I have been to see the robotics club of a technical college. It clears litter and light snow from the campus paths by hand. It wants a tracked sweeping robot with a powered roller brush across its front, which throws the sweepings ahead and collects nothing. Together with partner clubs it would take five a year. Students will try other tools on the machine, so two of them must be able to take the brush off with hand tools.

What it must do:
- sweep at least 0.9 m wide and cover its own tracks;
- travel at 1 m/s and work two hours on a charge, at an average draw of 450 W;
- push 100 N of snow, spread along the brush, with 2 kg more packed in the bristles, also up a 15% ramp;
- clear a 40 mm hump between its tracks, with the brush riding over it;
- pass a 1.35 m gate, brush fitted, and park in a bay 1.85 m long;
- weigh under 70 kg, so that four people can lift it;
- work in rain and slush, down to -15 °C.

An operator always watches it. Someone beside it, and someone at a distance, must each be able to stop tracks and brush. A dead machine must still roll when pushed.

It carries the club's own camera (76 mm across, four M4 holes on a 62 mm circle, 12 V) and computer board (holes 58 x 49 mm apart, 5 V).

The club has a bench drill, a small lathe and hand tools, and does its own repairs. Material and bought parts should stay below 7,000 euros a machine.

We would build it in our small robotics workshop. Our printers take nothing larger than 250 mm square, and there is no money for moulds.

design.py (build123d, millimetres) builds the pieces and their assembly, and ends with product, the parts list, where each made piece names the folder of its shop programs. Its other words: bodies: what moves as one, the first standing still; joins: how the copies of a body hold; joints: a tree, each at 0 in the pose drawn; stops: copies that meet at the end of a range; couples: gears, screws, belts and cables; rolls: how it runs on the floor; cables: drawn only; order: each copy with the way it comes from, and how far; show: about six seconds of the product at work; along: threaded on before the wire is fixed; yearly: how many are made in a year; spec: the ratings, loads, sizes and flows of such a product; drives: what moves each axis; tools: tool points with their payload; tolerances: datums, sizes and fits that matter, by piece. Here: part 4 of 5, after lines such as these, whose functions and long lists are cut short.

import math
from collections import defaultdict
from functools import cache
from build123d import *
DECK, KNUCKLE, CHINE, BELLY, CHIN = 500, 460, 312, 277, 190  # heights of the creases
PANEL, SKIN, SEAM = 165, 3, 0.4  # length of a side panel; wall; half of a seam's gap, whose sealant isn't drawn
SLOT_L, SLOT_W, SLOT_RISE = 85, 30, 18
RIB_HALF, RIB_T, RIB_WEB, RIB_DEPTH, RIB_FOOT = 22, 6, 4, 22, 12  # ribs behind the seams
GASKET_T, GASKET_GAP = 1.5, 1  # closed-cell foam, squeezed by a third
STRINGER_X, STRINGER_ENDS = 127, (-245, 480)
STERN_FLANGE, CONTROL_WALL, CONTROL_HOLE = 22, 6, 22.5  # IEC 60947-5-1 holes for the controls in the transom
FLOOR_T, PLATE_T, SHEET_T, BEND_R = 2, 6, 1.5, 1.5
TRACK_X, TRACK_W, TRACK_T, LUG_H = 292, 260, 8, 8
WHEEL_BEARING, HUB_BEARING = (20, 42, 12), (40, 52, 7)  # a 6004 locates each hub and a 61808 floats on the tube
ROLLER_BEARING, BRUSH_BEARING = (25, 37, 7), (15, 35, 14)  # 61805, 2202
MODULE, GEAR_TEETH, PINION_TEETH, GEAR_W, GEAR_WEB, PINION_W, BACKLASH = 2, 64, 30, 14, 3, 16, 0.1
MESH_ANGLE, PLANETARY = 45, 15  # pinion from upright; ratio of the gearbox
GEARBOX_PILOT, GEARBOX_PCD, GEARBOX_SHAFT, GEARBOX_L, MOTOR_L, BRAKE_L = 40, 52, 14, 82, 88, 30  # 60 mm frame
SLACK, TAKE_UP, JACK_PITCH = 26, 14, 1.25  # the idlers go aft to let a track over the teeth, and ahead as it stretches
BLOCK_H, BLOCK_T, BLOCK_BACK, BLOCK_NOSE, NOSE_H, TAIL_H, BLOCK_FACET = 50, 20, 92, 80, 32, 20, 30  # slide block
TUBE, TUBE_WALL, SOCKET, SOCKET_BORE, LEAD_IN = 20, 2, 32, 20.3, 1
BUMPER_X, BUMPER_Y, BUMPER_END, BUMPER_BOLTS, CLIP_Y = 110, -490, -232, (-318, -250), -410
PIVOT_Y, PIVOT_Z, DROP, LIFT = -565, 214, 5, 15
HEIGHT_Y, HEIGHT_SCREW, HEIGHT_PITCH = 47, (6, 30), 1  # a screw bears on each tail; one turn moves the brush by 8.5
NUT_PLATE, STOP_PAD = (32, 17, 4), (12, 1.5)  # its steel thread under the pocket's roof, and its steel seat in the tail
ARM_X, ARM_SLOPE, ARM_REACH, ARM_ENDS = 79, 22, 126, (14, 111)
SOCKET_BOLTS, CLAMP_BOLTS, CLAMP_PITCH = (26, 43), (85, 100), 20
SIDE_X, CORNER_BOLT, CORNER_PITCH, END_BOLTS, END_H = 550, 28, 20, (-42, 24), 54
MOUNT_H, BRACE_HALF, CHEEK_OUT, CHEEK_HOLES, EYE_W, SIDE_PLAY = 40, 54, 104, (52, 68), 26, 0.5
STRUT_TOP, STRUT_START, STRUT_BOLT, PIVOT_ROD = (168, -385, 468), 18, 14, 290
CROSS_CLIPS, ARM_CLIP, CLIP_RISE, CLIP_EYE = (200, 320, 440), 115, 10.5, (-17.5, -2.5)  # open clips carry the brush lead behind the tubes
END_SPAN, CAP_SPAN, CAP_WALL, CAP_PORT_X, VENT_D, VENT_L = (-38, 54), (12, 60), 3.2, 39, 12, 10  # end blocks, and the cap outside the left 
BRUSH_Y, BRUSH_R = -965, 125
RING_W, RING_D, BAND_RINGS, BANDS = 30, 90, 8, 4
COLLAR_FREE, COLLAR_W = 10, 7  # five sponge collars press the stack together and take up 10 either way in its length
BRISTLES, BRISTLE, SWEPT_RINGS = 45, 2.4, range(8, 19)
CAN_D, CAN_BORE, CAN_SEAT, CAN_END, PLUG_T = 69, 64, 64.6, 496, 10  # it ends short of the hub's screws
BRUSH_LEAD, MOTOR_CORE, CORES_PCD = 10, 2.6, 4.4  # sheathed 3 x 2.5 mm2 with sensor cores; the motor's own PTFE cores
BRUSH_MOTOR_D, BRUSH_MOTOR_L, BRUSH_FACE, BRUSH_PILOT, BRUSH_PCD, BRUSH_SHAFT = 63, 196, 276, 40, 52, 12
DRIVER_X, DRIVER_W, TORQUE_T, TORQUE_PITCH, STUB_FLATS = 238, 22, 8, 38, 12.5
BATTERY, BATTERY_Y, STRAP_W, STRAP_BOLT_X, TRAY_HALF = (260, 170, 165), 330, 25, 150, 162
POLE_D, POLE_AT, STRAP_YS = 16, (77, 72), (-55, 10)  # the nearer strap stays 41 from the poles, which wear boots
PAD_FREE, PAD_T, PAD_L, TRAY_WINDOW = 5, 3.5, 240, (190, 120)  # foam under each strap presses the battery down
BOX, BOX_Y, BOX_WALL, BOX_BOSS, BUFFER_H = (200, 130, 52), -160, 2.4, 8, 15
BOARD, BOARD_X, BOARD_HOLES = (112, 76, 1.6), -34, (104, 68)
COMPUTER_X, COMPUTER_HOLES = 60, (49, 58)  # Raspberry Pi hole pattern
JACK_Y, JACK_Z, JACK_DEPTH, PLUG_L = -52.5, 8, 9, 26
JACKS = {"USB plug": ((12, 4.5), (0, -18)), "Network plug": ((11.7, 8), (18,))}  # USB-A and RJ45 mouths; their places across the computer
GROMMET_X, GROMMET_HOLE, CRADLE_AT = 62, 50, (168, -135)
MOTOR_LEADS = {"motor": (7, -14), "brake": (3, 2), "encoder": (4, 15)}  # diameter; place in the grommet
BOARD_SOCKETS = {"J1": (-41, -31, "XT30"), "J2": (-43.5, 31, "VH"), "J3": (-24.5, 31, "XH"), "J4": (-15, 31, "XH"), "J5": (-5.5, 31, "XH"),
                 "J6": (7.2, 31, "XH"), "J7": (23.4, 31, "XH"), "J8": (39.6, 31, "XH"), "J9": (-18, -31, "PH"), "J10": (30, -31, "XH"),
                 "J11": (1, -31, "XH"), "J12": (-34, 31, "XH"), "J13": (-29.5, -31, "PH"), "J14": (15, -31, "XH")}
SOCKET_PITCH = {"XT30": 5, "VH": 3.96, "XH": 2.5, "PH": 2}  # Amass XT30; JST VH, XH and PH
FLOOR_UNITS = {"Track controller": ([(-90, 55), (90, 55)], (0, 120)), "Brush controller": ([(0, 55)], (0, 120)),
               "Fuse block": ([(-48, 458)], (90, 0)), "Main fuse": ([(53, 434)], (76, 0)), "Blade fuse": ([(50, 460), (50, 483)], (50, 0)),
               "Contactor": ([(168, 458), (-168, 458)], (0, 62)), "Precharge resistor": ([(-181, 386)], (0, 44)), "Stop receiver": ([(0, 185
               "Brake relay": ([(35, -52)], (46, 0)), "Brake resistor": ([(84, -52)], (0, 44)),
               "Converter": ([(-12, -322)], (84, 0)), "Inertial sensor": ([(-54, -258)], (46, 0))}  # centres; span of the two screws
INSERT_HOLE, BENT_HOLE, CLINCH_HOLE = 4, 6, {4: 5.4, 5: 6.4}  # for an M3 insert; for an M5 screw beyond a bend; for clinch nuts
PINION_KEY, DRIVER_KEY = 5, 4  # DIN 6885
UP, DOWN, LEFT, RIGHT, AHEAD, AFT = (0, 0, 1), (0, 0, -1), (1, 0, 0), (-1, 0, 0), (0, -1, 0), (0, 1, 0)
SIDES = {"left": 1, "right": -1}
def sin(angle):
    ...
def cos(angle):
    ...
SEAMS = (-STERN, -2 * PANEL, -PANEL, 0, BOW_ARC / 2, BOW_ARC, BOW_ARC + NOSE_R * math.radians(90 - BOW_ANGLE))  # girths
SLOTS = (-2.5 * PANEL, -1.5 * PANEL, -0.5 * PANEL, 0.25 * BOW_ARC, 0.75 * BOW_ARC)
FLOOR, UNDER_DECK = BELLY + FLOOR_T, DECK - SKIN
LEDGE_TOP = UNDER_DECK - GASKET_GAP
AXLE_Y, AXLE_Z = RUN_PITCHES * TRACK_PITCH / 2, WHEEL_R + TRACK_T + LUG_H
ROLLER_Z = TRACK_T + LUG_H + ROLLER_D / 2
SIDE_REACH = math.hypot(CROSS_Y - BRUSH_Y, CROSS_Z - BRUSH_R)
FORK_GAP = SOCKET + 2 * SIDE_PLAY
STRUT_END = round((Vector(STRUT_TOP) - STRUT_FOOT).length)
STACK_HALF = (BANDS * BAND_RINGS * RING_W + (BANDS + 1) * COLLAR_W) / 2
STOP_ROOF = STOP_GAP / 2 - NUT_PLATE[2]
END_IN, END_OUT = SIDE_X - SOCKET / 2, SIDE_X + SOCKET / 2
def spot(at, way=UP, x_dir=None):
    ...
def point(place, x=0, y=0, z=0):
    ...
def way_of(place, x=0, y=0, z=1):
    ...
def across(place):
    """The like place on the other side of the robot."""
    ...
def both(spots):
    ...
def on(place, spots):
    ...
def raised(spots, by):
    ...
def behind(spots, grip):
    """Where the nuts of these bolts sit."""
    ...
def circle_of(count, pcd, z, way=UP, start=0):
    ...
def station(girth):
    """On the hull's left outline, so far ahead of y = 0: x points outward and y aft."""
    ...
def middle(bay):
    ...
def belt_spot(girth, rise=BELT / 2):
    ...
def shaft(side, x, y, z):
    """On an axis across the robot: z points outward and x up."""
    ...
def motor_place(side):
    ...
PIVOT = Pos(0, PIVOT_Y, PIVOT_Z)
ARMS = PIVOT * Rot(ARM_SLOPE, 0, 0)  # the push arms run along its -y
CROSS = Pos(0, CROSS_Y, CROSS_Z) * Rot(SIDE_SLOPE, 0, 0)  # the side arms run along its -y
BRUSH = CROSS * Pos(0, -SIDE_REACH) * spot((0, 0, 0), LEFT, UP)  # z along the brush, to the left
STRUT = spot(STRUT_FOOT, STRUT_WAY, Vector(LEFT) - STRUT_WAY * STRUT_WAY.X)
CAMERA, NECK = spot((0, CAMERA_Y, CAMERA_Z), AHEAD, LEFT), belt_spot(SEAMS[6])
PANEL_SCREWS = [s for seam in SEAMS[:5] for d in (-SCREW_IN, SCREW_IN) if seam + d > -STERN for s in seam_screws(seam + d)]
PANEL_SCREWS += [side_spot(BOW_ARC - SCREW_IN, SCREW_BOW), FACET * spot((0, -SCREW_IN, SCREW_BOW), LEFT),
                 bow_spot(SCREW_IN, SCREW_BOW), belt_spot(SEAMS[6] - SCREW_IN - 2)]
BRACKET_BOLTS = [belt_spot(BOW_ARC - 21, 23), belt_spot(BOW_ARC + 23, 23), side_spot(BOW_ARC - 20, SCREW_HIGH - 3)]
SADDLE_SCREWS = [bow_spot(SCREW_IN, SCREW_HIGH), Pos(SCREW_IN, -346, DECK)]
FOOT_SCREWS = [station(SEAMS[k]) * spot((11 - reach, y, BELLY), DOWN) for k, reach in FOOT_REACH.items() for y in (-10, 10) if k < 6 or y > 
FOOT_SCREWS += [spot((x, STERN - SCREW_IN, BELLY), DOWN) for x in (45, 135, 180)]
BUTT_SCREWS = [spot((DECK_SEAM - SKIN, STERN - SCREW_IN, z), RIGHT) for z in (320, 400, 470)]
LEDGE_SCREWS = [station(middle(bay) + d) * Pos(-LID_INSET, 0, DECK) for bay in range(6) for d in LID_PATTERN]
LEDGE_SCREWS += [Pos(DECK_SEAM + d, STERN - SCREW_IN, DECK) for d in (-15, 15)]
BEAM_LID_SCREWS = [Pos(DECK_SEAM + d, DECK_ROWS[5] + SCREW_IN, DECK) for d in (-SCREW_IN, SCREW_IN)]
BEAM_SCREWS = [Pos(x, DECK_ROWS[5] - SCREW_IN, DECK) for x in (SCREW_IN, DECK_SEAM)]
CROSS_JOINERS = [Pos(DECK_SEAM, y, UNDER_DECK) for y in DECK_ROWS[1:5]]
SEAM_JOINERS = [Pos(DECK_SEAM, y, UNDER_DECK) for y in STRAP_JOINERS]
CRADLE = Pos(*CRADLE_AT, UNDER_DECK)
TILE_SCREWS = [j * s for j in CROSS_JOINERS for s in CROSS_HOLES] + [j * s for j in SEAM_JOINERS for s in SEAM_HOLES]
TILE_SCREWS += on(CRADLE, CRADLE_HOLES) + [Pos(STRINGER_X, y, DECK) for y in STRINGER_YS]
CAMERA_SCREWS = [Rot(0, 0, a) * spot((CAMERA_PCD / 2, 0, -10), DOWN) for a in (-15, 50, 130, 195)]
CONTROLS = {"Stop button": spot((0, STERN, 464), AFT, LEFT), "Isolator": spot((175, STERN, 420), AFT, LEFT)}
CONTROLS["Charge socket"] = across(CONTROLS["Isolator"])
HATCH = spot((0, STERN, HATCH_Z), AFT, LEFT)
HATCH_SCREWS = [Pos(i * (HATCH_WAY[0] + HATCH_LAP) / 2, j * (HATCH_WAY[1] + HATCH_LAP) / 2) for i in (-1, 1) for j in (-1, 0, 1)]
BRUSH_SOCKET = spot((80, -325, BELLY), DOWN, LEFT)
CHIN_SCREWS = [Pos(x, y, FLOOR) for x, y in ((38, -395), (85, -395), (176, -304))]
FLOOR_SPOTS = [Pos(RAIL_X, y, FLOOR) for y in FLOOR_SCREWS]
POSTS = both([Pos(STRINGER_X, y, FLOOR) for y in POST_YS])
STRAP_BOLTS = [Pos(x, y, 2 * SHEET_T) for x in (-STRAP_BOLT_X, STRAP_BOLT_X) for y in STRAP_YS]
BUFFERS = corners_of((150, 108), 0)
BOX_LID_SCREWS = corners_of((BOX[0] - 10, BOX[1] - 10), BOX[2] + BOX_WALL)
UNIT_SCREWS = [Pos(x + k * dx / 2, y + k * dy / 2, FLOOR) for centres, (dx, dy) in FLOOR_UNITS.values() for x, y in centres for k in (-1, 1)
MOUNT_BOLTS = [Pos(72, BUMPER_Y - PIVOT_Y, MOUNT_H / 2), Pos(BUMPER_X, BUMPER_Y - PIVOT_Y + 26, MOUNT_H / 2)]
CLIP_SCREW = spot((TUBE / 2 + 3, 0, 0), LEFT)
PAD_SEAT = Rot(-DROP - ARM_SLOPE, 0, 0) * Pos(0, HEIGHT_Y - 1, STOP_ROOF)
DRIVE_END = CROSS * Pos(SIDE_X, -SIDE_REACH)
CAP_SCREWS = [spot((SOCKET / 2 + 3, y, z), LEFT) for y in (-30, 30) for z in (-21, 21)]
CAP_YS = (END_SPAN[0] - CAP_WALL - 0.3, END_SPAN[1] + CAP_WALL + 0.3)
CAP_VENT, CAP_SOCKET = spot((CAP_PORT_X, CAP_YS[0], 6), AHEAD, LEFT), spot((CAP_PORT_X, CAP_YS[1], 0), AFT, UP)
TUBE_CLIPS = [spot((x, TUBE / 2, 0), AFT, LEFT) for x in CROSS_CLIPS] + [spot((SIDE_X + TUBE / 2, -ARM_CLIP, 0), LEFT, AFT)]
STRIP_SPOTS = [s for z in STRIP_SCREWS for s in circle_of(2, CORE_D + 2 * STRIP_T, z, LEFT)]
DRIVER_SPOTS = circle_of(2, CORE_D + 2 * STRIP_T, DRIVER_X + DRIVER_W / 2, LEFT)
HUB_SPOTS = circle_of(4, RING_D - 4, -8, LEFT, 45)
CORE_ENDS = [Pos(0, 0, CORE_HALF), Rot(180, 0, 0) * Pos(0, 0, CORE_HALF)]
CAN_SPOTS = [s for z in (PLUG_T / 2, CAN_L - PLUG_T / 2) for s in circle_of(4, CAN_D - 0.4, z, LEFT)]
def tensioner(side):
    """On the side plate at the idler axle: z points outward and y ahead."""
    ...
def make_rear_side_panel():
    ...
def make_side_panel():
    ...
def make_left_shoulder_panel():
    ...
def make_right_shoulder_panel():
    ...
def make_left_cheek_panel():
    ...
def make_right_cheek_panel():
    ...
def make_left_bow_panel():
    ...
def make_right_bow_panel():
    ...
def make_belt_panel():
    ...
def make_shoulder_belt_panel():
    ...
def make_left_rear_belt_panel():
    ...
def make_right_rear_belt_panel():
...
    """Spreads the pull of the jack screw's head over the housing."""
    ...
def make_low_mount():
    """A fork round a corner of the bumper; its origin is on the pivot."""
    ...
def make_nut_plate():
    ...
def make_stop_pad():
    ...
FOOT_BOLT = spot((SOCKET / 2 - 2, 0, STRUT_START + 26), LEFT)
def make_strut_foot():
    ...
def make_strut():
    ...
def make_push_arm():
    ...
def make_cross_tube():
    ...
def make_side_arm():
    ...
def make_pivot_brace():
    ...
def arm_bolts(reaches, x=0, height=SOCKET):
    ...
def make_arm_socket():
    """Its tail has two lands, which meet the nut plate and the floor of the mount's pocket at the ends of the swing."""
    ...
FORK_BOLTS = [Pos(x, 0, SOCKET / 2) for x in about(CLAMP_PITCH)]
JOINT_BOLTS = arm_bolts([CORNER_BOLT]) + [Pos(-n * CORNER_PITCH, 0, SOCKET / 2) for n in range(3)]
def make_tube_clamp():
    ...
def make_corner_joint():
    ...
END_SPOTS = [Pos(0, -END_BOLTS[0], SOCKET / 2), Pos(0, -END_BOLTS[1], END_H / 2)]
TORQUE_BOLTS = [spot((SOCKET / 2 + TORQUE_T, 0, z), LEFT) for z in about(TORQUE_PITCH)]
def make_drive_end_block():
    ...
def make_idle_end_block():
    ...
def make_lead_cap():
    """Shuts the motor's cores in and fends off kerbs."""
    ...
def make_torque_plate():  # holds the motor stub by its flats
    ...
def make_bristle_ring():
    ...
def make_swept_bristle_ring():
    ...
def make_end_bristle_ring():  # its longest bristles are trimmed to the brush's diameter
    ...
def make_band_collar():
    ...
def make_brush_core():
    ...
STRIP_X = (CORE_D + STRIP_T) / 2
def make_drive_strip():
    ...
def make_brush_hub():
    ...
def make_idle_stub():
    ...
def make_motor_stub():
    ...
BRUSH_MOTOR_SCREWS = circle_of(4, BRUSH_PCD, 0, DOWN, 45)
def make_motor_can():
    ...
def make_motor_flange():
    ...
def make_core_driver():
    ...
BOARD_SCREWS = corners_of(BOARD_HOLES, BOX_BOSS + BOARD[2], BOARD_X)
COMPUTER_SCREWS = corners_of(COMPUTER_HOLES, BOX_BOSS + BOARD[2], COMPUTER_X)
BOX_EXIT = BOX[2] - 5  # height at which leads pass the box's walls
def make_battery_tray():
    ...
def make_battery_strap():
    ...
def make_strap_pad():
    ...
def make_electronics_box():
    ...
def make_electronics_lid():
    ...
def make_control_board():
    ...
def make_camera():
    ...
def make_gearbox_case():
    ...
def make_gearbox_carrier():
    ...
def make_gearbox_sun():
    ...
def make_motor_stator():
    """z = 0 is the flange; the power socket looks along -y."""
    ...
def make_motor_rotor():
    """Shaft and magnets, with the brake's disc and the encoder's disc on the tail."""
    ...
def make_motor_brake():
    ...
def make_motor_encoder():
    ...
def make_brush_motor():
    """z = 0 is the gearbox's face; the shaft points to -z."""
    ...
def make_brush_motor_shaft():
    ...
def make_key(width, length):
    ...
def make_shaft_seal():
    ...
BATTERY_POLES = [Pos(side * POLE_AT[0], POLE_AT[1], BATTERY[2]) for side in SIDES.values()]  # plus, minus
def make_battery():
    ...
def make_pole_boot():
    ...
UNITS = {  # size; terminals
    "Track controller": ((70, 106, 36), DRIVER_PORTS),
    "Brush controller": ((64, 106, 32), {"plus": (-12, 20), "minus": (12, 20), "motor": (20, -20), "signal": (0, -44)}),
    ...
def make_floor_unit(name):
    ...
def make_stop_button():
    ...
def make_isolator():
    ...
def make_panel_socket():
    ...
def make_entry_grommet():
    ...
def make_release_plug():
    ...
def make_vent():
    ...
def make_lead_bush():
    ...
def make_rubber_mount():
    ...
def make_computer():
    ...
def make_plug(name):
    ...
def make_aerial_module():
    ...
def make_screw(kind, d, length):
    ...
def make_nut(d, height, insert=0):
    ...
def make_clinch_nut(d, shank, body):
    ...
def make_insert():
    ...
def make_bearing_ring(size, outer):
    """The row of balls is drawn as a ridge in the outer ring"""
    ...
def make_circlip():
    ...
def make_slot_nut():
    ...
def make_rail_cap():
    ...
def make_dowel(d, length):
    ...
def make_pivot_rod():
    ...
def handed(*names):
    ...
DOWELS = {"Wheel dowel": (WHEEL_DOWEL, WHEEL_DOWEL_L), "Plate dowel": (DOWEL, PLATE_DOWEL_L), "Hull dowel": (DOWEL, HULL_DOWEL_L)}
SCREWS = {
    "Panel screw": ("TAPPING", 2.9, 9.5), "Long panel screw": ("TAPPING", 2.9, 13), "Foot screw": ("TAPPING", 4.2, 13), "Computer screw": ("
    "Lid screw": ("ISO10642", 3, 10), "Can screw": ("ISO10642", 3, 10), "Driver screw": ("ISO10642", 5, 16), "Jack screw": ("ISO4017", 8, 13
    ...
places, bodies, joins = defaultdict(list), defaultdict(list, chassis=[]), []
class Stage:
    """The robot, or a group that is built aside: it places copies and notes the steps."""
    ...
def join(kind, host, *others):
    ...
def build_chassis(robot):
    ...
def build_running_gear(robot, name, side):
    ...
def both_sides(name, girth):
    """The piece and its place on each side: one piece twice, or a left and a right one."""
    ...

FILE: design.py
def build_hull():
    shell = Stage("hull")
    floor = shell.put("Floor plate", Pos(0, 0, BELLY))
    join("press", floor, *shell.each("Clinch nut M4", behind(UNIT_SCREWS, FLOOR_T)))
    join("press", floor, *shell.each("Clinch nut M5", behind(on(Pos(0, BATTERY_Y, FLOOR), STRAP_BOLTS), 2 * SHEET_T + FLOOR_T)))
    shell.each("Grommet", both([Pos(GROMMET_X, AXLE_Y, BELLY)]))
    buffers = on(Pos(0, BOX_Y, FLOOR), BUFFERS)
    for piece, spots, screw in (("Rubber mount", buffers, "Button screw M4x8"), ("Deck post", POSTS, "Button screw M5x12")):
        shell.each(piece, spots)
        shell.each(screw, behind(spots, FLOOR_T))
    for piece in handed("chin"):
        shell.put(piece, Location(), DOWN)
    shell.each("Panel screw", both(CHIN_SCREWS))
    shell.put("Brush socket", BRUSH_SOCKET)
    shell.each("Panel nut", behind([BRUSH_SOCKET], FLOOR_T))
    for seam, name in enumerate(("Rib", "Rib", "shoulder rib", "cheek rib", "strut rib"), 1):
        for piece, place, _ in both_sides(name, SEAMS[seam]):
            shell.put(piece, place)
    shell.put("Stem rib", station(SEAMS[6]) * Pos(0, 0, KNUCKLE))
    for piece in ("Stern panel", *handed("stern quarter")):
        shell.put(piece, Location(), AFT)
    shell.each("Foot screw", both(FOOT_SCREWS))
    shell.each("Panel screw", both(BUTT_SCREWS))
    for name, (centres, _) in FLOOR_UNITS.items():
        shell.each(name, [Pos(x, y, FLOOR) for x, y in centres], 230)
    shell.each("Button screw M4x10", raised(UNIT_SCREWS, 3))
    for piece, place in CONTROLS.items():
        shell.put(piece, place)
        shell.each("Panel nut", behind([place], CONTROL_WALL), 40)
    for bay, name in enumerate(("Rear side panel", "Side panel", "Side panel", "shoulder panel", "cheek panel", "bow panel")):
        for piece, place, way in both_sides(name, SEAMS[bay] if bay in (3, 4) else middle(bay)):
            shell.put(piece, place, way)
    for bay, name in enumerate(("rear belt panel", "Belt panel", "Belt panel", "Shoulder belt panel", "cheek belt panel", "nose belt panel")):
        for k, (piece, place, way) in enumerate(both_sides(name, middle(bay))):
            if bay == len(SLOTS):
                shell.put(piece, place)
                continue
            belt = Stage(f"belt panel {2 * bay + k + 1}")
            backing, seat = "Curved slot screen" if SLOTS[bay] > 0 else "Slot screen", both([belt_spot(SLOTS[bay], SLOT_RISE)])[k]
            join("glue", belt.put(piece, place), belt.put(backing, seat, DOWN))
            shell.fit(belt, UP, 60)
    shell.each("Panel screw", both(PANEL_SCREWS))
    shell.each("Insert", raised(both(LEDGE_SCREWS), LEDGE_TOP - DECK) + on(HATCH, HATCH_SCREWS))
    return shell


BOX_PLACE = Pos(0, BOX_Y, FLOOR + BUFFER_H)
BATTERY_PLACE = Pos(0, BATTERY_Y, FLOOR + SHEET_T)


def jacks(plug):
    return [BOX_PLACE * spot((COMPUTER_X + x, JACK_Y, BOX_BOSS + JACK_Z), AHEAD, LEFT) for x in JACKS[plug][1]]


def build_electrics(robot):
    robot.put("Electronics box", BOX_PLACE, travel=240)
    robot.each("Button screw M4x8", on(BOX_PLACE, raised(BUFFERS, BOX_WALL)))
    for piece, x, screw, spots in (("Control board", BOARD_X, "Panel screw", BOARD_SCREWS), ("Computer", COMPUTER_X, "Computer screw", COMPUTER_SCREWS)):
        robot.put(piece, BOX_PLACE * Pos(x, 0, BOX_BOSS), travel=240)
        robot.each(screw, on(BOX_PLACE, spots))
    robot.put("Electronics lid", BOX_PLACE * Pos(0, 0, BOX[2]), travel=200)
    robot.each("Panel screw", on(BOX_PLACE, BOX_LID_SCREWS))
    for plug in JACKS:
        join("press", "Computer-1", *robot.each(plug, jacks(plug)))
    robot.put("Battery tray", Pos(0, BATTERY_Y, FLOOR), travel=240)
    robot.put("Battery", BATTERY_PLACE, travel=240)
    for n, y in enumerate(STRAP_YS, 1):
        strap, place = Stage(f"padded strap {n}"), Pos(0, BATTERY_Y + y, FLOOR)
        seat = place * Pos(0, 0, SHEET_T + BATTERY[2] + PAD_T - PAD_FREE)
        join("glue", strap.put("Battery strap", place), strap.put("Strap pad", seat, DOWN, 180))
        robot.fit(strap, UP, 240)
    robot.each("Button screw M5x10", on(Pos(0, BATTERY_Y, FLOOR), STRAP_BOLTS))
    join("press", "Battery-1", *robot.each("Pole boot", on(BATTERY_PLACE, BATTERY_POLES)))
    robot.put("Hatch gasket", HATCH)
    robot.put("Fuse hatch", HATCH * Pos(0, 0, GASKET_GAP))
    robot.each("Button screw M3x10", on(HATCH, raised(HATCH_SCREWS, GASKET_GAP + SKIN)))


def build_deck(robot):
    nose = Stage("foredeck")
    nose.put("Nose beam", BEAM_HOME)
    nose.each("Insert", raised(both(BEAM_LID_SCREWS), LEDGE_TOP - DECK))
    nose.put("Lid gasket", Pos(0, 0, LEDGE_TOP))
    for piece in handed("nose tile"):
        nose.put(piece, Location())
    nose.each("Tile screw", both(BEAM_SCREWS))
    robot.fit(nose, UP, 60)
    lid = Stage("lid")
    lid.each("Deck stringer", both([spot((STRINGER_X, 0, UNDER_DECK - TUBE / 2), AFT, UP)]))
    for row in "ABCDE":
        for piece in (*handed(f"tile {row}"), f"Middle tile {row}"):
            lid.put(piece, Location())
    for piece, spots in (("Cross joiner", both(CROSS_JOINERS)), ("Seam joiner", both(SEAM_JOINERS)), ("Satellite receiver", [CRADLE]),
                         ("Radio", [across(CRADLE)]), ("Aerial cradle", [CRADLE, Pos(across(CRADLE).position)])):
        lid.step([lid.copy(piece, s) for s in spots], DOWN, 40)
    lid.each("Tile screw", both(TILE_SCREWS))
    robot.fit(lid, UP, 60)
    robot.each("Lid screw", both(LEDGE_SCREWS + BEAM_LID_SCREWS))
    sensor = Stage("nose sensor")
    sensor.put("Sensor mount", Location())
    sensor.put("Camera", CAMERA)
    sensor.each("Cap screw M4x16", on(CAMERA, CAMERA_SCREWS))
    robot.fit(sensor, (0, -1, 1), 80)
    robot.each("Long panel screw", raised(both(SADDLE_SCREWS), 3.5))


def build_mounts(robot):
    for place in (*both([Pos(BUMPER_X, CLIP_Y, PIVOT_Z)]), Pos(0, BUMPER_Y, PIVOT_Z) * Rot(0, 0, -90)):
        robot.put("Lead clip", place, travel=22)
        robot.each("Panel screw", [place * CLIP_SCREW])
    for name, side in SIDES.items():
        mount = Stage(f"{name} low mount")
        join("glue", mount.put("Low mount", PIVOT * Rot(0, 90 - 90 * side, 0)), mount.put("Nut plate", PIVOT * Pos(side * ARM_X, HEIGHT_Y, STOP_ROOF), AHEAD))
        robot.fit(mount, AHEAD, 80)
    robot.bolt(5, 50, both(on(PIVOT, MOUNT_BOLTS)), MOUNT_H)
    for (name, side), place in zip(SIDES.items(), both([STRUT])):
        strut = Stage(f"{name} strut")
        strut.put("Strut", place)
        strut.put(f"{name.title()} strut bracket", Location(), way_of(place))
        strut.put("Strut foot", place, -way_of(place))
        strut.bolt(5, 40, [place * spot((SOCKET / 2 - 1, 0, STRUT_END - STRUT_BOLT), LEFT)], SOCKET - 2)
        strut.bolt(5, 35, [place * FOOT_BOLT], SOCKET - 4)
        robot.fit(strut, (side, -1, 0), 80)
        robot.bolt(4, 22, raised(BRACKET_BOLTS if side > 0 else map(across, BRACKET_BOLTS), 6), 6 + SKIN + RIB_T, clear=60)


def brush_drive():
    drive, face = Stage("brush drive", "brush frame"), BRUSH * Pos(0, 0, BRUSH_FACE)
    flange = face * Pos(0, 0, -PLUG_T)
    drive.step([drive.copy("Brush motor", face), drive.copy("Brush motor shaft", face, "brush")], LEFT, 50)
    drive.put("Motor flange", flange, RIGHT)
    drive.each("Button screw M5x20", on(flange, BRUSH_MOTOR_SCREWS))
    drive.put("Motor can", flange, LEFT, 240)
    stub = Stage("sealed stub", "brush frame")
    join("press", stub.put("Motor stub", BRUSH * CORE_ENDS[0]), stub.put("Lead bush", BRUSH * Pos(0, 0, CAN_END - PLUG_T), RIGHT))
    drive.fit(stub, LEFT, 80)
    drive.each("Can screw", on(flange, CAN_SPOTS))
    hub = BRUSH * Pos(0, 0, DRIVER_X)
    drive.put("Driver key", hub * Pos(BRUSH_SHAFT / 2 - 2.5, 0, 2), way_of(BRUSH, 1, 0, 0), 40, "brush")
    drive.put("Core driver", hub, RIGHT, body="brush")
    drive.each("Driver washer", behind([hub], 0), body="brush")
    drive.each("Button screw M4x10", behind([hub], 1.5), body="brush")
    return drive


def brush_roller():
    roller = Stage("brush roller", "brush")
    roller.put("Brush core", BRUSH)
    for turn in (0, 180):
        place = BRUSH * Rot(0, 0, turn) * Pos(STRIP_X, 0)
        roller.put("Drive strip", place, way_of(place, 1, 0, 0))
    roller.each("Tile screw", on(BRUSH, STRIP_SPOTS))
    roller.fit(brush_drive(), LEFT, 280)
    roller.each("Driver screw", on(BRUSH, DRIVER_SPOTS))
    z, squeeze = -STACK_HALF, (COLLAR_FREE - COLLAR_W) / 2
    for k in range(BANDS * BAND_RINGS):
        if k % BAND_RINGS == 0:
            roller.put("Band collar", BRUSH * Pos(0, 0, z - squeeze), travel=640 - z)
            z += COLLAR_W
        place = BRUSH * Pos(0, 0, z + RING_W / 2) * Rot(0, 0, 90 * (k + k // 3))
        if k in (0, BANDS * BAND_RINGS - 1):
            roller.put("End bristle ring", place * Rot(0 if k else 180, 0, 0), LEFT, 640 - z)
        else:
            roller.put("Swept bristle ring" if k in SWEPT_RINGS else "Bristle ring", place, travel=640 - z)
        z += RING_W
    roller.put("Band collar", BRUSH * Pos(0, 0, z - squeeze), travel=640 - z)
    for name, end in zip(SIDES, on(BRUSH, CORE_ENDS)):
        cap = Stage(f"{name} brush hub", "brush")
        cap.bearing("Brush", end, -way_of(end), cap.put("Brush hub", end), "brush frame")
        if name == "right":
            cap.put("Idle stub", end, -way_of(end), body="brush frame")
        roller.fit(cap, way_of(end), 120)
        roller.each("Panel screw", on(end, HUB_SPOTS))
        roller.put("Stub collar", end * Pos(0, 0, BRUSH_BEARING[2]), body="brush frame")
    return roller


def brush_frame():
    frame, axis = Stage("attachment", "brush frame"), CROSS * Pos(0, -SIDE_REACH)
    reaction = on(DRIVE_END, TORQUE_BOLTS)
    frame.fit(brush_roller(), UP, 50)
    for (name, side), piece in zip(SIDES.items(), ("Drive end block", "Idle end block")):
        arm, corner = Stage(f"{name} side arm", "brush frame"), CROSS * Pos(side * SIDE_X, 0)
        arm.put("Side arm", corner * spot((0, 0, 0), AHEAD, UP))
        arm.put(piece, axis * Pos(side * SIDE_X, 0), way_of(CROSS, 0, -1, 0))
        arm.bolt(5, 40, on(axis * Pos(side * SIDE_X, 0), END_SPOTS[:1]), SOCKET)
        arm.bolt(5, 50, on(axis * Pos(side * SIDE_X, 0), END_SPOTS[1:]), (END_H + SOCKET) / 2)
        arm.put("Corner joint", corner * Rot(0, 90 - 90 * side, 0), way_of(CROSS, 0, 1, 0))
        arm.bolt(5, 40, on(corner, JOINT_BOLTS[:1]), SOCKET)
        arm.each("Lock nut M5", behind(reaction, SOCKET) if side > 0 else [])
        frame.fit(arm, (side, 0, 0), 100)
        if side > 0:
            frame.put("Cross tube", CROSS * spot((0, 0, 0), LEFT, UP), RIGHT)
    frame.bolt(5, 40, both(on(CROSS * Pos(SIDE_X, 0), JOINT_BOLTS[1:])), SOCKET)
    frame.each("Tube clip", on(CROSS, TUBE_CLIPS))
    frame.each("Panel screw", on(CROSS, raised(TUBE_CLIPS, 3)))
    frame.put("Torque plate", BRUSH * Pos(0, 0, END_OUT))
    frame.each("Button screw M5x40", reaction)
    frame.each("Washer M12", [BRUSH * Pos(0, 0, END_OUT + TORQUE_T)])
    frame.each("Stub nut", [BRUSH * Pos(0, 0, END_OUT + TORQUE_T + 2.5)])
    cap = Stage("wired cap", "brush frame")
    cap.put("Lead cap", DRIVE_END)
    for piece, nut, port in (("Vent", "Vent nut", DRIVE_END * CAP_VENT), ("Brush socket", "Panel nut", DRIVE_END * CAP_SOCKET)):
        cap.put(piece, port)
        cap.steps.append({"put": [cap.copy(nut, *behind([port], CAP_WALL))], "path": [way_of(port, z=-45), (-60, 0, 0)]})
    frame.fit(cap, LEFT, 60)
    frame.each("Tile screw", on(DRIVE_END, CAP_SCREWS))
    frame.each("Washer M8", behind([BRUSH], END_OUT))
    frame.each("Button screw M8x20", behind([BRUSH], END_OUT + 1.6))
    for side in SIDES.values():
        arm = ARMS * Pos(side * ARM_X, 0)
        frame.put("Tube clamp", CROSS * Pos(side * ARM_X, 0), way_of(CROSS, 0, 1, 0))
        frame.put("Push arm", arm * spot((0, 0, 0), AHEAD, UP), way_of(ARMS, 0, 1, 0))
        join("glue", frame.put("Arm socket", arm, way_of(ARMS, 0, 1, 0)), frame.put("Stop pad", arm * PAD_SEAT * Pos(0, 0, -STOP_PAD[1]), travel=20))
        frame.bolt(5, 40, on(CROSS * Pos(side * ARM_X, 0), FORK_BOLTS) + on(arm, arm_bolts(SOCKET_BOLTS + CLAMP_BOLTS)), SOCKET)
        frame.put("Pivot sleeve", shaft(side, ARM_X - FORK_GAP / 2, PIVOT_Y, PIVOT_Z), body="chassis")
    return frame


def set_height(robot):
    """The screws carry the frame with the bristles' tips on the ground; for sweeping they are eased by one turn and locked."""
    d, length = HEIGHT_SCREW
    tip = (STOP_ROOF - (HEIGHT_Y - 0.39 * d) * sin(DROP)) / cos(DROP)
    for name, side in SIDES.items():
        place = PIVOT * Pos(side * ARM_X, HEIGHT_Y)
        robot.each("Height screw", raised([place], tip + length), body=f"{name} height screw")
        robot.each("Jam nut", raised([place], MOUNT_H / 2), body=f"{name} height screw")


robot = Stage("robot")
build_chassis(robot)
for side_name, side_sign in SIDES.items():
    build_running_gear(robot, side_name, side_sign)
robot.fit(build_hull(), UP, 150)
robot.each("Washer M5", both(FLOOR_SPOTS))
robot.each("Button screw M5x8", raised(both(FLOOR_SPOTS), 1))
build_electrics(robot)
build_mounts(robot)
robot.fit(brush_frame(), AHEAD, 100)
robot.put("Pivot brace", shaft(1, -BRACE_HALF, PIVOT_Y, PIVOT_Z), UP)
robot.put("Pivot rod", shaft(1, PIVOT_ROD / 2, PIVOT_Y, PIVOT_Z), travel=300)
robot.each("Washer M8", both([shaft(1, CHEEK_OUT + EYE_W, PIVOT_Y, PIVOT_Z)]))
robot.each("Lock nut M8", both([shaft(1, CHEEK_OUT + EYE_W + 1.6, PIVOT_Y, PIVOT_Z)]))
set_height(robot)
build_deck(robot)


# ======== Harness

def lead(d, colour, corners, moving_from=None):
    """A cable along these corners, each rounded; from one corner on it may ride on the brush frame."""
    corners = [Vector(c) for c in corners]
    runs = [b - a for a, b in zip(corners, corners[1:])]
    ways = [run.normalized() for run in runs]
    body = ["chassis" if moving_from is None or k < moving_from else "brush frame" for k in range(len(corners))]
    through = [[body[0], corners[0], ways[0]]]
    for k in range(1, len(runs)):
        room = min(runs[k - 1].length * (0.95 if k == 1 else 0.49), runs[k].length * (0.95 if k == len(runs) - 1 else 0.49))
        back = min(room, max(4, 4 * d * math.tan(math.radians(ways[k - 1].get_angle(ways[k])) / 2)))
        through += [[body[k], corners[k] - ways[k - 1] * back, ways[k - 1]], [body[k], corners[k] + ways[k] * back, ways[k]]]
    return {"d": d, "finish": f"{colour} rubber", "through": through + [[body[-1], corners[-1], ways[-1]]]}


def terminal(name, port, copy=0):
    size, ports = UNITS[name]
    return Vector(*FLOOR_UNITS[name][0][copy], FLOOR) + Vector(*ports[port], size[2])


def rise(start, level, *via):
    """Straight up from a terminal, and on at that height."""
    return [start, *((x, y, level) for x, y in ((start.X, start.Y), *via))]


def hop(d, colour, start, end, level, *via):
    return lead(d, colour, rise(start, level, *via) + rise(end, level)[::-1])


SIGNAL_Z = FLOOR + BUFFER_H + BOX_EXIT


def board_socket(name):
    return point(BOX_PLACE * Pos(BOARD_X, 0, BOX_BOSS + BOARD[2]), *BOARD_SOCKETS[name][:2])


def from_board(name, pin=0):
    """Up from a socket, or from its first (-1) or second (1) pin, and out of the back of the box."""
    start = board_socket(name) + Vector(pin * SOCKET_PITCH[BOARD_SOCKETS[name][2]] / 2, 0, 0)
    return rise(start, SIGNAL_Z, (start.X, BOX_Y + 95))


def computer_port(x, y):
    return point(BOX_PLACE, COMPUTER_X + x, y, BOX_BOSS + 16)


def from_motor(side, depth, port):
    """From a socket on the motor, up through the grommet over its tail."""
    start, x = point(motor_place(side), 0, -36, -GEARBOX_L - depth), -side * (GROMMET_X + MOTOR_LEADS[port][1])
    return [start, (start.X, AXLE_Y, start.Z), (x, AXLE_Y, BELLY - 15)]


def past_battery(side, gap):
    """From behind the battery, forward along one of its ends."""
    x = side * (BATTERY[0] / 2 + gap)
    return [(x, BATTERY_Y + BATTERY[1] / 2 + 12), (x, BATTERY_Y - BATTERY[1] / 2 - 30)]


def power_leads():
    plus, minus = (point(s, z=4) for s in on(BATTERY_PLACE, BATTERY_POLES))
    switch_in, switch_out = (point(CONTROLS["Isolator"], 0, y, -36) for y in (-4, 4))
    charge_plus, charge_minus = (point(CONTROLS["Charge socket"], 0, y, -20) for y in (-4, 4))
    switched, feed, rail = terminal("Contactor", "in"), terminal("Contactor", "in", 1), terminal("Contactor", "out", 1)
    fused = terminal("Main fuse", "out")
    yield hop(6, "red", plus, terminal("Main fuse", "in"), 484)
    yield lead(6, "red", rise(fused, switch_in.Z, (switch_in.X, fused.Y)) + [switch_in])
    yield lead(6, "red", rise(switched, switch_out.Z) + [switch_out])
    yield hop(6, "red", terminal("Contactor", "out"), feed, 440)
    yield hop(6, "red", rail, terminal("Fuse block", "plus"), 396)
    yield hop(6, "black", minus, terminal("Fuse block", "minus"), 484)
    yield hop(2.5, "red", feed, terminal("Precharge resistor", "in"), 342)
    yield hop(2.5, "red", rail, terminal("Precharge resistor", "out"), 342, (-192, 440))
    yield hop(3, "red", switched, terminal("Blade fuse", "in"), 350, (70, 451))
    yield hop(3, "red", terminal("Main fuse", "charge"), terminal("Blade fuse", "in", 1), 322)
    yield lead(3, "red", rise(terminal("Blade fuse", "out", 1), 432, (-127, 484)) + [charge_plus + Vector(0, -20, 0), charge_plus])
    yield lead(3, "black", rise(terminal("Fuse block", "-0"), 450, (-127, 490)) + [charge_minus + Vector(0, -16, 0), charge_minus])
    for k, (name, copy) in enumerate((("Track controller", 0), ("Track controller", 1), ("Brush controller", 0)), 1):
        yield hop(4, "red", terminal("Fuse block", f"+{k}"), terminal(name, "plus", copy), 350 + 10 * k, *past_battery(-1, 16))
        yield hop(4, "black", terminal("Fuse block", f"-{k}"), terminal(name, "minus", copy), 355 + 10 * k, *past_battery(-1, 16))
    logic = terminal("Blade fuse", "out")
    yield hop(2.5, "red", logic, terminal("Converter", "plus"), 332, (120, 450), *past_battery(1, 10), (145, -270))
    yield hop(2.5, "black", terminal("Fuse block", "-4"), terminal("Converter", "minus"), 335, *past_battery(-1, 12), (-142, -270))
    yield lead(2, "red", from_board("J1", 1) + rise(logic, SIGNAL_Z, (120, 450), *past_battery(1, 10), (140, -20))[::-1])
    yield lead(2, "black", from_board("J1", -1) + rise(terminal("Fuse block", "-5"), SIGNAL_Z, *past_battery(-1, 8), (-138, 0))[::-1])
    yield lead(1.5, "red", from_board("J13", -1) + rise(terminal("Fuse block", "+4"), SIGNAL_Z, *past_battery(-1, 5), (-135, 4))[::-1])


def drive_leads():
    for copy, side in enumerate(SIDES.values()):
        for port, depth, level in (("motor", MOTOR_L - 12, 348), ("encoder", MOTOR_L + BRAKE_L + 8, 336)):
            way = from_motor(side, depth, port)
            yield lead(MOTOR_LEADS[port][0], "black", way + rise(terminal("Track controller", port, copy), level, way[-1][:2])[::-1])
        way = from_motor(side, MOTOR_L + BRAKE_L / 2, "brake")
        yield lead(MOTOR_LEADS["brake"][0], "grey", way + [(*way[-1][:2], SIGNAL_Z)] + from_board(f"J{4 + copy}")[::-1])
    for socket, name, copy in (("J6", "Track controller", 0), ("J7", "Brush controller", 0), ("J8", "Track controller", 1)):
        yield lead(3, "grey", from_board(socket) + rise(terminal(name, "signal", copy), SIGNAL_Z)[::-1])
    for pin, colour in ((-1, "brown"), (1, "white")):
        stop = point(CONTROLS["Stop button"], 0, 6 * pin, -36)
        yield lead(1.8, colour, from_board("J2", pin) + [(-160, 60, stop.Z), (-160, 440, stop.Z), (0, 440, stop.Z), stop])
    for copy, (socket, side) in enumerate((("J3", 1), ("J12", -1))):
        coil = terminal("Contactor", "coil", copy)
        yield lead(3, "grey", from_board(socket) + rise(coil, 354, (side * 158, -10))[::-1])
    yield lead(4, "grey", from_board("J11") + rise(terminal("Stop receiver", "plug"), SIGNAL_Z, (-42, 120))[::-1])

def brush_leads():
    """Controller to the socket under the nose, and to the brake; a lead with a plug at each end, in open clips; the motor's own cores inside the cap."""
    yield hop(BRUSH_LEAD, "black", terminal("Brush controller", "motor"), point(BRUSH_SOCKET, z=-20), 364)
    yield hop(3, "yellow", terminal("Brush controller", "motor"), terminal("Brake relay", "in"), 326)
    yield hop(3, "yellow", terminal("Brake relay", "out"), terminal("Brake resistor", "in"), 322)
    yield hop(3, "blue", terminal("Brush controller", "motor"), terminal("Brake resistor", "out"), 326)
    yield lead(3, "grey", from_board("J14") + rise(terminal("Brake relay", "coil"), SIGNAL_Z)[::-1])
    outlet, eye = point(BRUSH_SOCKET, z=20), Vector(BUMPER_X + CLIP_EYE[0], CLIP_Y, PIVOT_Z + CLIP_EYE[1])
    slack = [outlet, (outlet.X, outlet.Y, eye.Z), eye + Vector(0, 22, 0), eye + Vector(0, -26, 0), (66, -468, 180), (104, PIVOT_Y + 10, 170)]
    off, port = TUBE / 2 + CLIP_RISE, SIDE_X + CAP_PORT_X
    on_frame = [(116, off, 0), (CROSS_CLIPS[-1] + 35, off, 0), (port + 4, 52, 0), (port - 8, -48, 0), (SIDE_X + off, 30 - ARM_CLIP, 0),
                (SIDE_X + off, -ARM_CLIP - 8, 0), (port, -180, 0)]
    yield lead(BRUSH_LEAD, "black", [*slack, *(point(CROSS, *p) for p in on_frame), point(DRIVE_END * CAP_SOCKET, z=20)], moving_from=len(slack))
    for colour, core in zip(("red", "yellow", "blue", "grey"), circle_of(4, CORES_PCD, 0, start=45)):
        y, z, _ = core.position
        turn = CAP_PORT_X + 7.5 - y
        way = [(BRUSH_FACE + BRUSH_MOTOR_L - SIDE_X, y, z), (turn, y, z), (turn, CAP_YS[1] - 20, z)]
        yield lead(MOTOR_CORE, colour, [point(DRIVE_END, *p) for p in way], moving_from=0)


def sensor_leads():
    yield hop(3, "grey", board_socket("J9"), terminal("Inertial sensor", "data"), SIGNAL_Z)
    yield hop(3, "grey", board_socket("J10"), computer_port(-14, 27.5), SIGNAL_Z - 6)
    yield hop(3, "red", computer_port(-4, 27.5), terminal("Converter", "5V"), SIGNAL_Z, (COMPUTER_X - 4, -255))
    network, = jacks("Network plug")
    to_computer = [point(network, z=PLUG_L), point(network, z=PLUG_L + 20), point(network, -25, 75, PLUG_L + 45)]
    for d, x, tail in ((4, 2, to_computer), (3, -2, rise(terminal("Converter", "12V"), 380))):
        way = [point(CAMERA, z=-4), point(CAMERA, z=-18), point(NECK, z=22), point(NECK, z=-45)]
        yield lead(d, "black", [p + Vector(x, 0, 0) for p in way] + tail[::-1])
    # Each aerial's lead hangs in a loop, so the lid rises by half a metre before it has to be unplugged.
    for side, jack in zip(SIDES.values(), jacks("USB plug")):
        start, bend = Vector(side * CRADLE_AT[0], CRADLE_AT[1] + 20, UNDER_DECK - 7), point(jack, z=PLUG_L + 42)
        loop = [(side * x, y, z) for x, y, z in ((200, 130, 400), (200, 130, 322), (165, -100, 318), (120, bend.Y, bend.Z + 8))]
        yield lead(3, "black", [start, start + Vector(0, 34, 0), *loop, bend, point(jack, z=PLUG_L)])


cables = [*power_leads(), *drive_leads(), *brush_leads(), *sensor_leads()]


# ======== Axes

def hinge(name, moves, y, z, x=0, on_body="chassis", **more):
    return {"name": name, "type": "hinge", "on": on_body, "moves": moves, "at": [x, y, z], "axis": [1, 0, 0], **more}


JACK_UNDONE, HEIGHT_UNDONE = -SLACK * 360 / JACK_PITCH, 4.5 * 360
# The frame hangs on its height screws, so the bristles bear only what their bending asks, and a bump lifts it off them.
# Hanging, it balances the battery. The screws follow the bristles' wear down to the lower stop.
joints = [hinge("brush lift", "brush frame", PIVOT_Y, PIVOT_Z, axis=[-1, 0, 0], range=[-DROP, LIFT], holds_by="load",
                after={f"{name} height screw": HEIGHT_UNDONE for name in SIDES}),
          hinge("brush", "brush", BRUSH_Y, BRUSH_R, on_body="brush frame"),
          # With the clamp screws eased, the jack screws draw the axle ahead. New tracks are taut at 0 and stretched ones further on;
          {"name": "track tension", "type": "slide", "on": "chassis", "moves": "idler axle", "at": [0, -AXLE_Y, AXLE_Z], "axis": AHEAD,
           "range": [-SLACK, TAKE_UP], "after": {f"{name} jack screw": JACK_UNDONE for name in SIDES}, "holds_by": ["Slide block-1", "Left side plate-1"]}]
couples, drives = [], []
for n, (side_name, side_sign) in enumerate(SIDES.items(), 1):
    drive, motor_at, track_x = f"{side_name} track", motor_place(side_sign).position, side_sign * TRACK_X
    jack, height = f"{side_name} jack screw", f"{side_name} height screw"
    sprockets = [f"Sprocket-{4 * n - k}" for k in (3, 2, 1, 0)]  # driving inner and outer, idling inner and outer
    joints += [hinge(drive, f"{side_name} drive wheel", AXLE_Y, AXLE_Z, track_x),
               hinge(f"{side_name} idler", f"{side_name} idler", -AXLE_Y, AXLE_Z, track_x, "idler axle"),
               {"name": jack, "type": "screw", "on": "idler axle", "moves": jack, "at": point(tensioner(side_sign), 0, BLOCK_NOSE, BLOCK_T / 2),
                "axis": AFT, "pitch": JACK_PITCH, "range": [JACK_UNDONE, 0]},  # past 0 its head is seated and it moves the slide instead
               {"name": height, "type": "screw", "on": "chassis", "moves": height, "at": point(PIVOT, side_sign * ARM_X, HEIGHT_Y, STOP_ROOF), "axis": UP,
                "pitch": HEIGHT_PITCH, "range": [0, HEIGHT_UNDONE],  # 11 turns further in take up the frame's sag and park the brush in the air
                "holds_by": [f"Jam nut-{n}", f"Low mount-{n}"]},
               hinge(f"{side_name} roller", f"{side_name} roller", 0, ROLLER_Z, track_x),
               *(hinge(f"{side_name} {part}", f"{side_name} {part}", motor_at.Y, motor_at.Z, motor_at.X) for part in ("pinion", "rotor"))]
    couples += [{"follows": f"{side_name} pinion", "drive": drive, "ratio": -GEAR_TEETH / PINION_TEETH, "between": [f"Pinion-{n}", f"Final gear-{n}"]},
                {"follows": f"{side_name} rotor", "drive": f"{side_name} pinion", "ratio": PLANETARY, "between": [f"Gearbox sun-{n}", f"Gearbox carrier-{n}"], "unit": True},
                *({"follows": f"{side_name} idler", "drive": drive, "between": [sprockets[row + 2], sprockets[row]], "belt": f"Track-{n}"} for row in (0, 1)),
                {"follows": f"{side_name} roller", "drive": drive, "between": [f"Roller drum-{n}", sprockets[0]], "belt": f"Track-{n}"}]
    drives.append({"joint": drive, "by": [f"Motor stator-{n}", f"Motor rotor-{n}"], "rated": 19, "peak": 38, "speed": 510, "brake": True})
drives.append({"joint": "brush", "by": ["Brush motor-1", "Brush motor shaft-1"], "rated": 8, "peak": 16, "speed": 1500})


def copies(name, part):
    return [place * part for place in places[name]]


if __name__ == "__main__":
    assembly = Compound(children=[
        *copies("Rear side panel", make_rear_side_panel()),  # Rear side panel
        *copies("Side panel", make_side_panel()),  # Side panel
        *copies("Belt panel", make_belt_panel()),  # Belt panel
        *copies("Shoulder belt panel", make_shoulder_belt_panel()),  # Shoulder belt panel
        *copies("Stern panel", make_stern_panel()),  # Stern panel
        *copies("Fuse hatch", make_fuse_hatch()),  # Fuse hatch
        *copies("Middle tile A", make_middle_tile_a()),  # Middle tile A
        *copies("Middle tile B", make_middle_tile_b()),  # Middle tile B
        *copies("Middle tile C", make_middle_tile_c()),  # Middle tile C
        *copies("Middle tile D", make_middle_tile_d()),  # Middle tile D
        *copies("Middle tile E", make_middle_tile_e()),  # Middle tile E
        *copies("Left shoulder panel", make_left_shoulder_panel()),  # Left shoulder panel
        *copies("Right shoulder panel", make_right_shoulder_panel()),  # Right shoulder panel
        *copies("Left cheek panel", make_left_cheek_panel()),  # Left cheek panel
        *copies("Right cheek panel", make_right_cheek_panel()),  # Right cheek panel
        *copies("Left bow panel", make_left_bow_panel()),  # Left bow panel
        *copies("Right bow panel", make_right_bow_panel()),  # Right bow panel
        *copies("Left rear belt panel", make_left_rear_belt_panel()),  # Left rear belt panel
        *copies("Right rear belt panel", make_right_rear_belt_panel()),  # Right rear belt panel
        *copies("Left cheek belt panel", make_left_cheek_belt_panel()),  # Left cheek belt panel
        *copies("Right cheek belt panel", make_right_cheek_belt_panel()),  # Right cheek belt panel
        *copies("Left nose belt panel", make_left_nose_belt_panel()),  # Left nose belt panel
        *copies("Right nose belt panel", make_right_nose_belt_panel()),  # Right nose belt panel
        *copies("Left stern quarter", make_left_stern_quarter()),  # Left stern quarter
        *copies("Right stern quarter", make_right_stern_quarter()),  # Right stern quarter
        *copies("Left chin", make_left_chin()),  # Left chin
        *copies("Right chin", make_right_chin()),  # Right chin
        *copies("Left nose tile", make_left_nose_tile()),  # Left nose tile
        *copies("Right nose tile", make_right_nose_tile()),  # Right nose tile
        *copies("Left tile A", make_left_tile_a()),  # Left tile A
        *copies("Right tile A", make_right_tile_a()),  # Right tile A
        *copies("Left tile B", make_left_tile_b()),  # Left tile B
        *copies("Right tile B", make_right_tile_b()),  # Right tile B
        *copies("Left tile C", make_left_tile_c()),  # Left tile C
        *copies("Right tile C", make_right_tile_c()),  # Right tile C
        *copies("Left tile D", make_left_tile_d()),  # Left tile D
        *copies("Right tile D", make_right_tile_d()),  # Right tile D
        *copies("Left tile E", make_left_tile_e()),  # Left tile E
        *copies("Right tile E", make_right_tile_e()),  # Right tile E
        *copies("Rib", make_rib()),  # Rib
        *copies("Stem rib", make_stem_rib()),  # Stem rib
        *copies("Left shoulder rib", make_left_shoulder_rib()),  # Left shoulder rib
        *copies("Right shoulder rib", make_right_shoulder_rib()),  # Right shoulder rib
        *copies("Left cheek rib", make_left_cheek_rib()),  # Left cheek rib
        *copies("Right cheek rib", make_right_cheek_rib()),  # Right cheek rib
        *copies("Left strut rib", make_left_strut_rib()),  # Left strut rib
        *copies("Right strut rib", make_right_strut_rib()),  # Right strut rib
        *copies("Cross joiner", make_cross_joiner()),  # Cross joiner
        *copies("Seam joiner", make_seam_joiner()),  # Seam joiner
        *copies("Nose beam", make_nose_beam()),  # Nose beam
        *copies("Aerial cradle", make_aerial_cradle()),  # Aerial cradle
        *copies("Electronics box", make_electronics_box()),  # Electronics box
        *copies("Electronics lid", make_electronics_lid()),  # Electronics lid
        *copies("Wheel cone", make_wheel_cone()),  # Wheel cone
        *copies("Roller end", make_roller_end()),  # Roller end
        *copies("Slot screen", make_slot_screen()),  # Slot screen
        *copies("Curved slot screen", make_curved_slot_screen()),  # Curved slot screen
        *copies("Gear case", make_gear_case()),  # Gear case
        *copies("Roller drum", make_roller_drum()),  # Roller drum
        *copies("Sensor mount", make_sensor_mount()),  # Sensor mount
        *copies("Left strut bracket", make_left_strut_bracket()),  # Left strut bracket
        *copies("Right strut bracket", make_right_strut_bracket()),  # Right strut bracket
        *copies("Low mount", make_low_mount()),  # Low mount
        *copies("Strut foot", make_strut_foot()),  # Strut foot
        *copies("Pivot brace", make_pivot_brace()),  # Pivot brace
        *copies("Arm socket", make_arm_socket()),  # Arm socket
        *copies("Tube clamp", make_tube_clamp()),  # Tube clamp
        *copies("Corner joint", make_corner_joint()),  # Corner joint
        *copies("Drive end block", make_drive_end_block()),  # Drive end block
        *copies("Idle end block", make_idle_end_block()),  # Idle end block
        *copies("Lead cap", make_lead_cap()),  # Lead cap
        *copies("Band collar", make_band_collar()),  # Band collar
        *copies("Tensioner housing", make_tensioner_housing()),  # Tensioner housing
        *copies("Lead clip", make_lead_clip()),  # Lead clip
        *copies("Tube clip", make_tube_clip()),  # Tube clip
        *copies("Sprocket", make_sprocket()),  # Sprocket
        *copies("Lid gasket", make_lid_gasket()),  # Lid gasket
        *copies("Hatch gasket", make_hatch_gasket()),  # Hatch gasket
        *copies("Strap pad", make_strap_pad()),  # Strap pad
        *copies("Deck stringer", make_deck_stringer()),  # Deck stringer
        *copies("Strut", make_strut()),  # Strut
        *copies("Push arm", make_push_arm()),  # Push arm
        *copies("Cross tube", make_cross_tube()),  # Cross tube
        *copies("Side arm", make_side_arm()),  # Side arm
        *copies("Rail", make_rail()),  # Rail
        *copies("Cross member", make_cross_member()),  # Cross member
        *copies("Low cross member", make_low_cross_member()),  # Low cross member
        *copies("Drive strip", make_drive_strip()),  # Drive strip
        *copies("Floor plate", make_floor_plate()),  # Floor plate
        *copies("Belly pan", make_belly_pan()),  # Belly pan
        *copies("Motor cover", make_motor_cover()),  # Motor cover
        *copies("Battery tray", make_battery_tray()),  # Battery tray
        *copies("Battery strap", make_battery_strap()),  # Battery strap
        *copies("Left side plate", make_left_side_plate()),  # Left side plate
        *copies("Right side plate", make_right_side_plate()),  # Right side plate
        *copies("Wheel hub", make_wheel_hub()),  # Wheel hub
        *copies("Slide block", make_slide_block()),  # Slide block
        *copies("Deck post", make_deck_post()),  # Deck post
        *copies("Roller axle tube", make_roller_axle_tube()),  # Roller axle tube
        *copies("Roller collar", make_roller_collar()),  # Roller collar
        *copies("Roller spacer", make_roller_spacer()),  # Roller spacer
        *copies("Brush core", make_brush_core()),  # Brush core
        *copies("Motor can", make_motor_can()),  # Motor can
        *copies("Motor flange", make_motor_flange()),  # Motor flange
        *copies("Core driver", make_core_driver()),  # Core driver
        *copies("Brush hub", make_brush_hub()),  # Brush hub
        *copies("Drive collar", make_drive_collar()),  # Drive collar
        *copies("Stub collar", make_stub_collar()),  # Stub collar
        *copies("Pivot sleeve", make_pivot_sleeve()),  # Pivot sleeve
        *copies("Thrust plate", make_thrust_plate()),  # Thrust plate
        *copies("Nut plate", make_nut_plate()),  # Nut plate
        *copies("Stop pad", make_stop_pad()),  # Stop pad
        *copies("Idle stub", make_idle_stub()),  # Idle stub
        *copies("Motor stub", make_motor_stub()),  # Motor stub
        *copies("Wheel axle", make_wheel_axle()),  # Wheel axle
        *copies("Roller axle", make_roller_axle()),  # Roller axle
        *copies("Axle end", make_axle_end()),  # Axle end
        *copies("Roller plug", make_roller_plug()),  # Roller plug
        *copies("Final gear", make_final_gear()),  # Final gear
        *copies("Pinion", make_pinion()),  # Pinion
        *copies("Bumper leg", make_bumper_leg()),  # Bumper leg
        *copies("Bumper bar", make_bumper_bar()),  # Bumper bar
        *copies("Torque plate", make_torque_plate()),  # Torque plate
        *copies("Control board", make_control_board()),  # Control board
        *copies("Track", make_track()),  # Track
        *copies("Track clips", make_track_clips()),  # Track clips
        *copies("Motor stator", make_motor_stator()),  # Motor stator
        *copies("Motor rotor", make_motor_rotor()),  # Motor rotor
        *copies("Motor brake", make_motor_brake()),  # Motor brake
        *copies("Motor encoder", make_motor_encoder()),  # Motor encoder
        *copies("Gearbox case", make_gearbox_case()),  # Gearbox case
        *copies("Gearbox carrier", make_gearbox_carrier()),  # Gearbox carrier
        *copies("Gearbox sun", make_gearbox_sun()),  # Gearbox sun
        *copies("Brush motor", make_brush_motor()),  # Brush motor
        *copies("Brush motor shaft", make_brush_motor_shaft()),  # Brush motor shaft
        *copies("Pinion key", make_key(PINION_KEY, 14)),  # Pinion key
        *copies("Driver key", make_key(DRIVER_KEY, 18)),  # Driver key
        *copies("Shaft seal", make_shaft_seal()),  # Shaft seal
        *copies("Bristle ring", make_bristle_ring()),  # Bristle ring
        *copies("Swept bristle ring", make_swept_bristle_ring()),  # Swept bristle ring
        *copies("End bristle ring", make_end_bristle_ring()),  # End bristle ring
        *copies("Camera", make_camera()),  # Camera
        *copies("Battery", make_battery()),  # Battery
        *copies("Pole boot", make_pole_boot()),  # Pole boot
        *copies("Track controller", make_floor_unit("Track controller")),  # Track controller
        *copies("Brush controller", make_floor_unit("Brush controller")),  # Brush controller
        *copies("Fuse block", make_floor_unit("Fuse block")),  # Fuse block
        *copies("Main fuse", make_floor_unit("Main fuse")),  # Main fuse
        *copies("Blade fuse", make_floor_unit("Blade fuse")),  # Blade fuse
        *copies("Contactor", make_floor_unit("Contactor")),  # Contactor
        *copies("Precharge resistor", make_floor_unit("Precharge resistor")),  # Precharge resistor
        *copies("Brake relay", make_floor_unit("Brake relay")),  # Brake relay
        *copies("Brake resistor", make_floor_unit("Brake resistor")),  # Brake resistor
        *copies("Stop receiver", make_floor_unit("Stop receiver")),  # Stop receiver
        *copies("Converter", make_floor_unit("Converter")),  # Converter
        *copies("Inertial sensor", make_floor_unit("Inertial sensor")),  # Inertial sensor
        *copies("Computer", make_computer()),  # Computer
        *copies("USB plug", make_plug("USB plug")),  # USB plug
        *copies("Network plug", make_plug("Network plug")),  # Network plug
        *copies("Satellite receiver", make_aerial_module()),  # Satellite receiver
        *copies("Radio", make_aerial_module()),  # Radio
        *copies("Stop button", make_stop_button()),  # Stop button
        *copies("Isolator", make_isolator()),  # Isolator
        *copies("Charge socket", make_panel_socket()),  # Charge socket
        *copies("Brush socket", make_panel_socket()),  # Brush socket
        *copies("Panel nut", make_nut(22, 5)),  # Panel nut
        *copies("Grommet", make_entry_grommet()),  # Grommet
        *copies("Release plug", make_release_plug()),  # Release plug
        *copies("Vent", make_vent()),  # Vent
        *copies("Vent nut", make_nut(VENT_D, 5)),  # Vent nut
        *copies("Lead bush", make_lead_bush()),  # Lead bush
        *copies("Rubber mount", make_rubber_mount()),  # Rubber mount
        *copies("Slot nut", make_slot_nut()),  # Slot nut
        *copies("Rail cap", make_rail_cap()),  # Rail cap
        *copies("Tile screw", make_screw("ISO7050", 2.9, 9.5)),  # Tile screw
        *copies("Tooth screw", make_screw("ISO7050", 4.2, 25)),  # Tooth screw
        *copies("Axle washer", ring(23, 8.4, 4)),  # Axle washer
        *copies("Roller washer", ring(28, 9, 3)),  # Roller washer
        *copies("Pinion washer", ring(18, 5.5, 2)),  # Pinion washer
        *copies("Driver washer", ring(16, 4.3, 1.5)),  # Driver washer
        *copies("Wheel bearing inner", make_bearing_ring(WHEEL_BEARING, outer=False)),  # Wheel bearing inner
        *copies("Wheel bearing outer", make_bearing_ring(WHEEL_BEARING, outer=True)),  # Wheel bearing outer
        *copies("Hub bearing inner", make_bearing_ring(HUB_BEARING, outer=False)),  # Hub bearing inner
        *copies("Hub bearing outer", make_bearing_ring(HUB_BEARING, outer=True)),  # Hub bearing outer
        *copies("Circlip", make_circlip()),  # Circlip
        *copies("Roller bearing inner", make_bearing_ring(ROLLER_BEARING, outer=False)),  # Roller bearing inner
        *copies("Roller bearing outer", make_bearing_ring(ROLLER_BEARING, outer=True)),  # Roller bearing outer
        *copies("Brush bearing inner", make_bearing_ring(BRUSH_BEARING, outer=False)),  # Brush bearing inner
        *copies("Brush bearing outer", make_bearing_ring(BRUSH_BEARING, outer=True)),  # Brush bearing outer
        *copies("Insert", make_insert()),  # Insert
        *copies("Clinch nut M4", make_clinch_nut(4, CLINCH_HOLE[4], 7.9)),  # Clinch nut M4
        *copies("Clinch nut M5", make_clinch_nut(5, CLINCH_HOLE[5], 8.7)),  # Clinch nut M5
        *copies("Pivot rod", make_pivot_rod()),  # Pivot rod
        *copies("Washer M5", ring(10, 5.3, 1)),  # Washer M5
        *copies("Washer M6", ring(12, 6.4, 1.6)),  # Washer M6
        *copies("Washer M8", ring(16, 8.4, 1.6)),  # Washer M8
        *copies("Washer M12", ring(24, 13, 2.5)),  # Washer M12
        *copies("Stub nut", make_nut(12, 6)),  # Stub nut
        *copies("Jam nut", make_nut(6, 3)),  # Jam nut
        *copies("Wheel dowel", make_dowel(*DOWELS["Wheel dowel"])),  # Wheel dowel
        *copies("Plate dowel", make_dowel(*DOWELS["Plate dowel"])),  # Plate dowel
        *copies("Hull dowel", make_dowel(*DOWELS["Hull dowel"])),  # Hull dowel
        *copies("Lock nut M4", make_nut(4, 3.2, 5)),  # Lock nut M4
        *copies("Lock nut M5", make_nut(5, 4.7, 6.2)),  # Lock nut M5
        *copies("Lock nut M6", make_nut(6, 5.2, 7)),  # Lock nut M6
        *copies("Lock nut M8", make_nut(8, 6.8, 9.2)),  # Lock nut M8
        *copies("Panel screw", make_screw(*SCREWS["Panel screw"])),  # Panel screw
        *copies("Long panel screw", make_screw(*SCREWS["Long panel screw"])),  # Long panel screw
        *copies("Foot screw", make_screw(*SCREWS["Foot screw"])),  # Foot screw
        *copies("Computer screw", make_screw(*SCREWS["Computer screw"])),  # Computer screw
        *copies("Lid screw", make_screw(*SCREWS["Lid screw"])),  # Lid screw
        *copies("Can screw", make_screw(*SCREWS["Can screw"])),  # Can screw
        *copies("Driver screw", make_screw(*SCREWS["Driver screw"])),  # Driver screw
        *copies("Jack screw", make_screw(*SCREWS["Jack screw"])),  # Jack screw
        *copies("Clamp screw", make_screw(*SCREWS["Clamp screw"])),  # Clamp screw
        *copies("Set screw", make_screw(*SCREWS["Set screw"])),  # Set screw
        *copies("Height screw", make_screw(*SCREWS["Height screw"])),  # Height screw
        *copies("Button screw M3x10", make_screw(*SCREWS["Button screw M3x10"])),  # Button screw M3x10
        *copies("Button screw M4x8", make_screw(*SCREWS["Button screw M4x8"])),  # Button screw M4x8
        *copies("Button screw M4x10", make_screw(*SCREWS["Button screw M4x10"])),  # Button screw M4x10
        *copies("Button screw M4x22", make_screw(*SCREWS["Button screw M4x22"])),  # Button screw M4x22
        *copies("Button screw M5x8", make_screw(*SCREWS["Button screw M5x8"])),  # Button screw M5x8
        *copies("Button screw M5x10", make_screw(*SCREWS["Button screw M5x10"])),  # Button screw M5x10
        *copies("Button screw M5x12", make_screw(*SCREWS["Button screw M5x12"])),  # Button screw M5x12
        *copies("Button screw M5x20", make_screw(*SCREWS["Button screw M5x20"])),  # Button screw M5x20
        *copies("Button screw M5x35", make_screw(*SCREWS["Button screw M5x35"])),  # Button screw M5x35
        *copies("Button screw M5x40", make_screw(*SCREWS["Button screw M5x40"])),  # Button screw M5x40
        *copies("Button screw M5x50", make_screw(*SCREWS["Button screw M5x50"])),  # Button screw M5x50
        *copies("Button screw M6x35", make_screw(*SCREWS["Button screw M6x35"])),  # Button screw M6x35
        *copies("Button screw M8x20", make_screw(*SCREWS["Button screw M8x20"])),  # Button screw M8x20
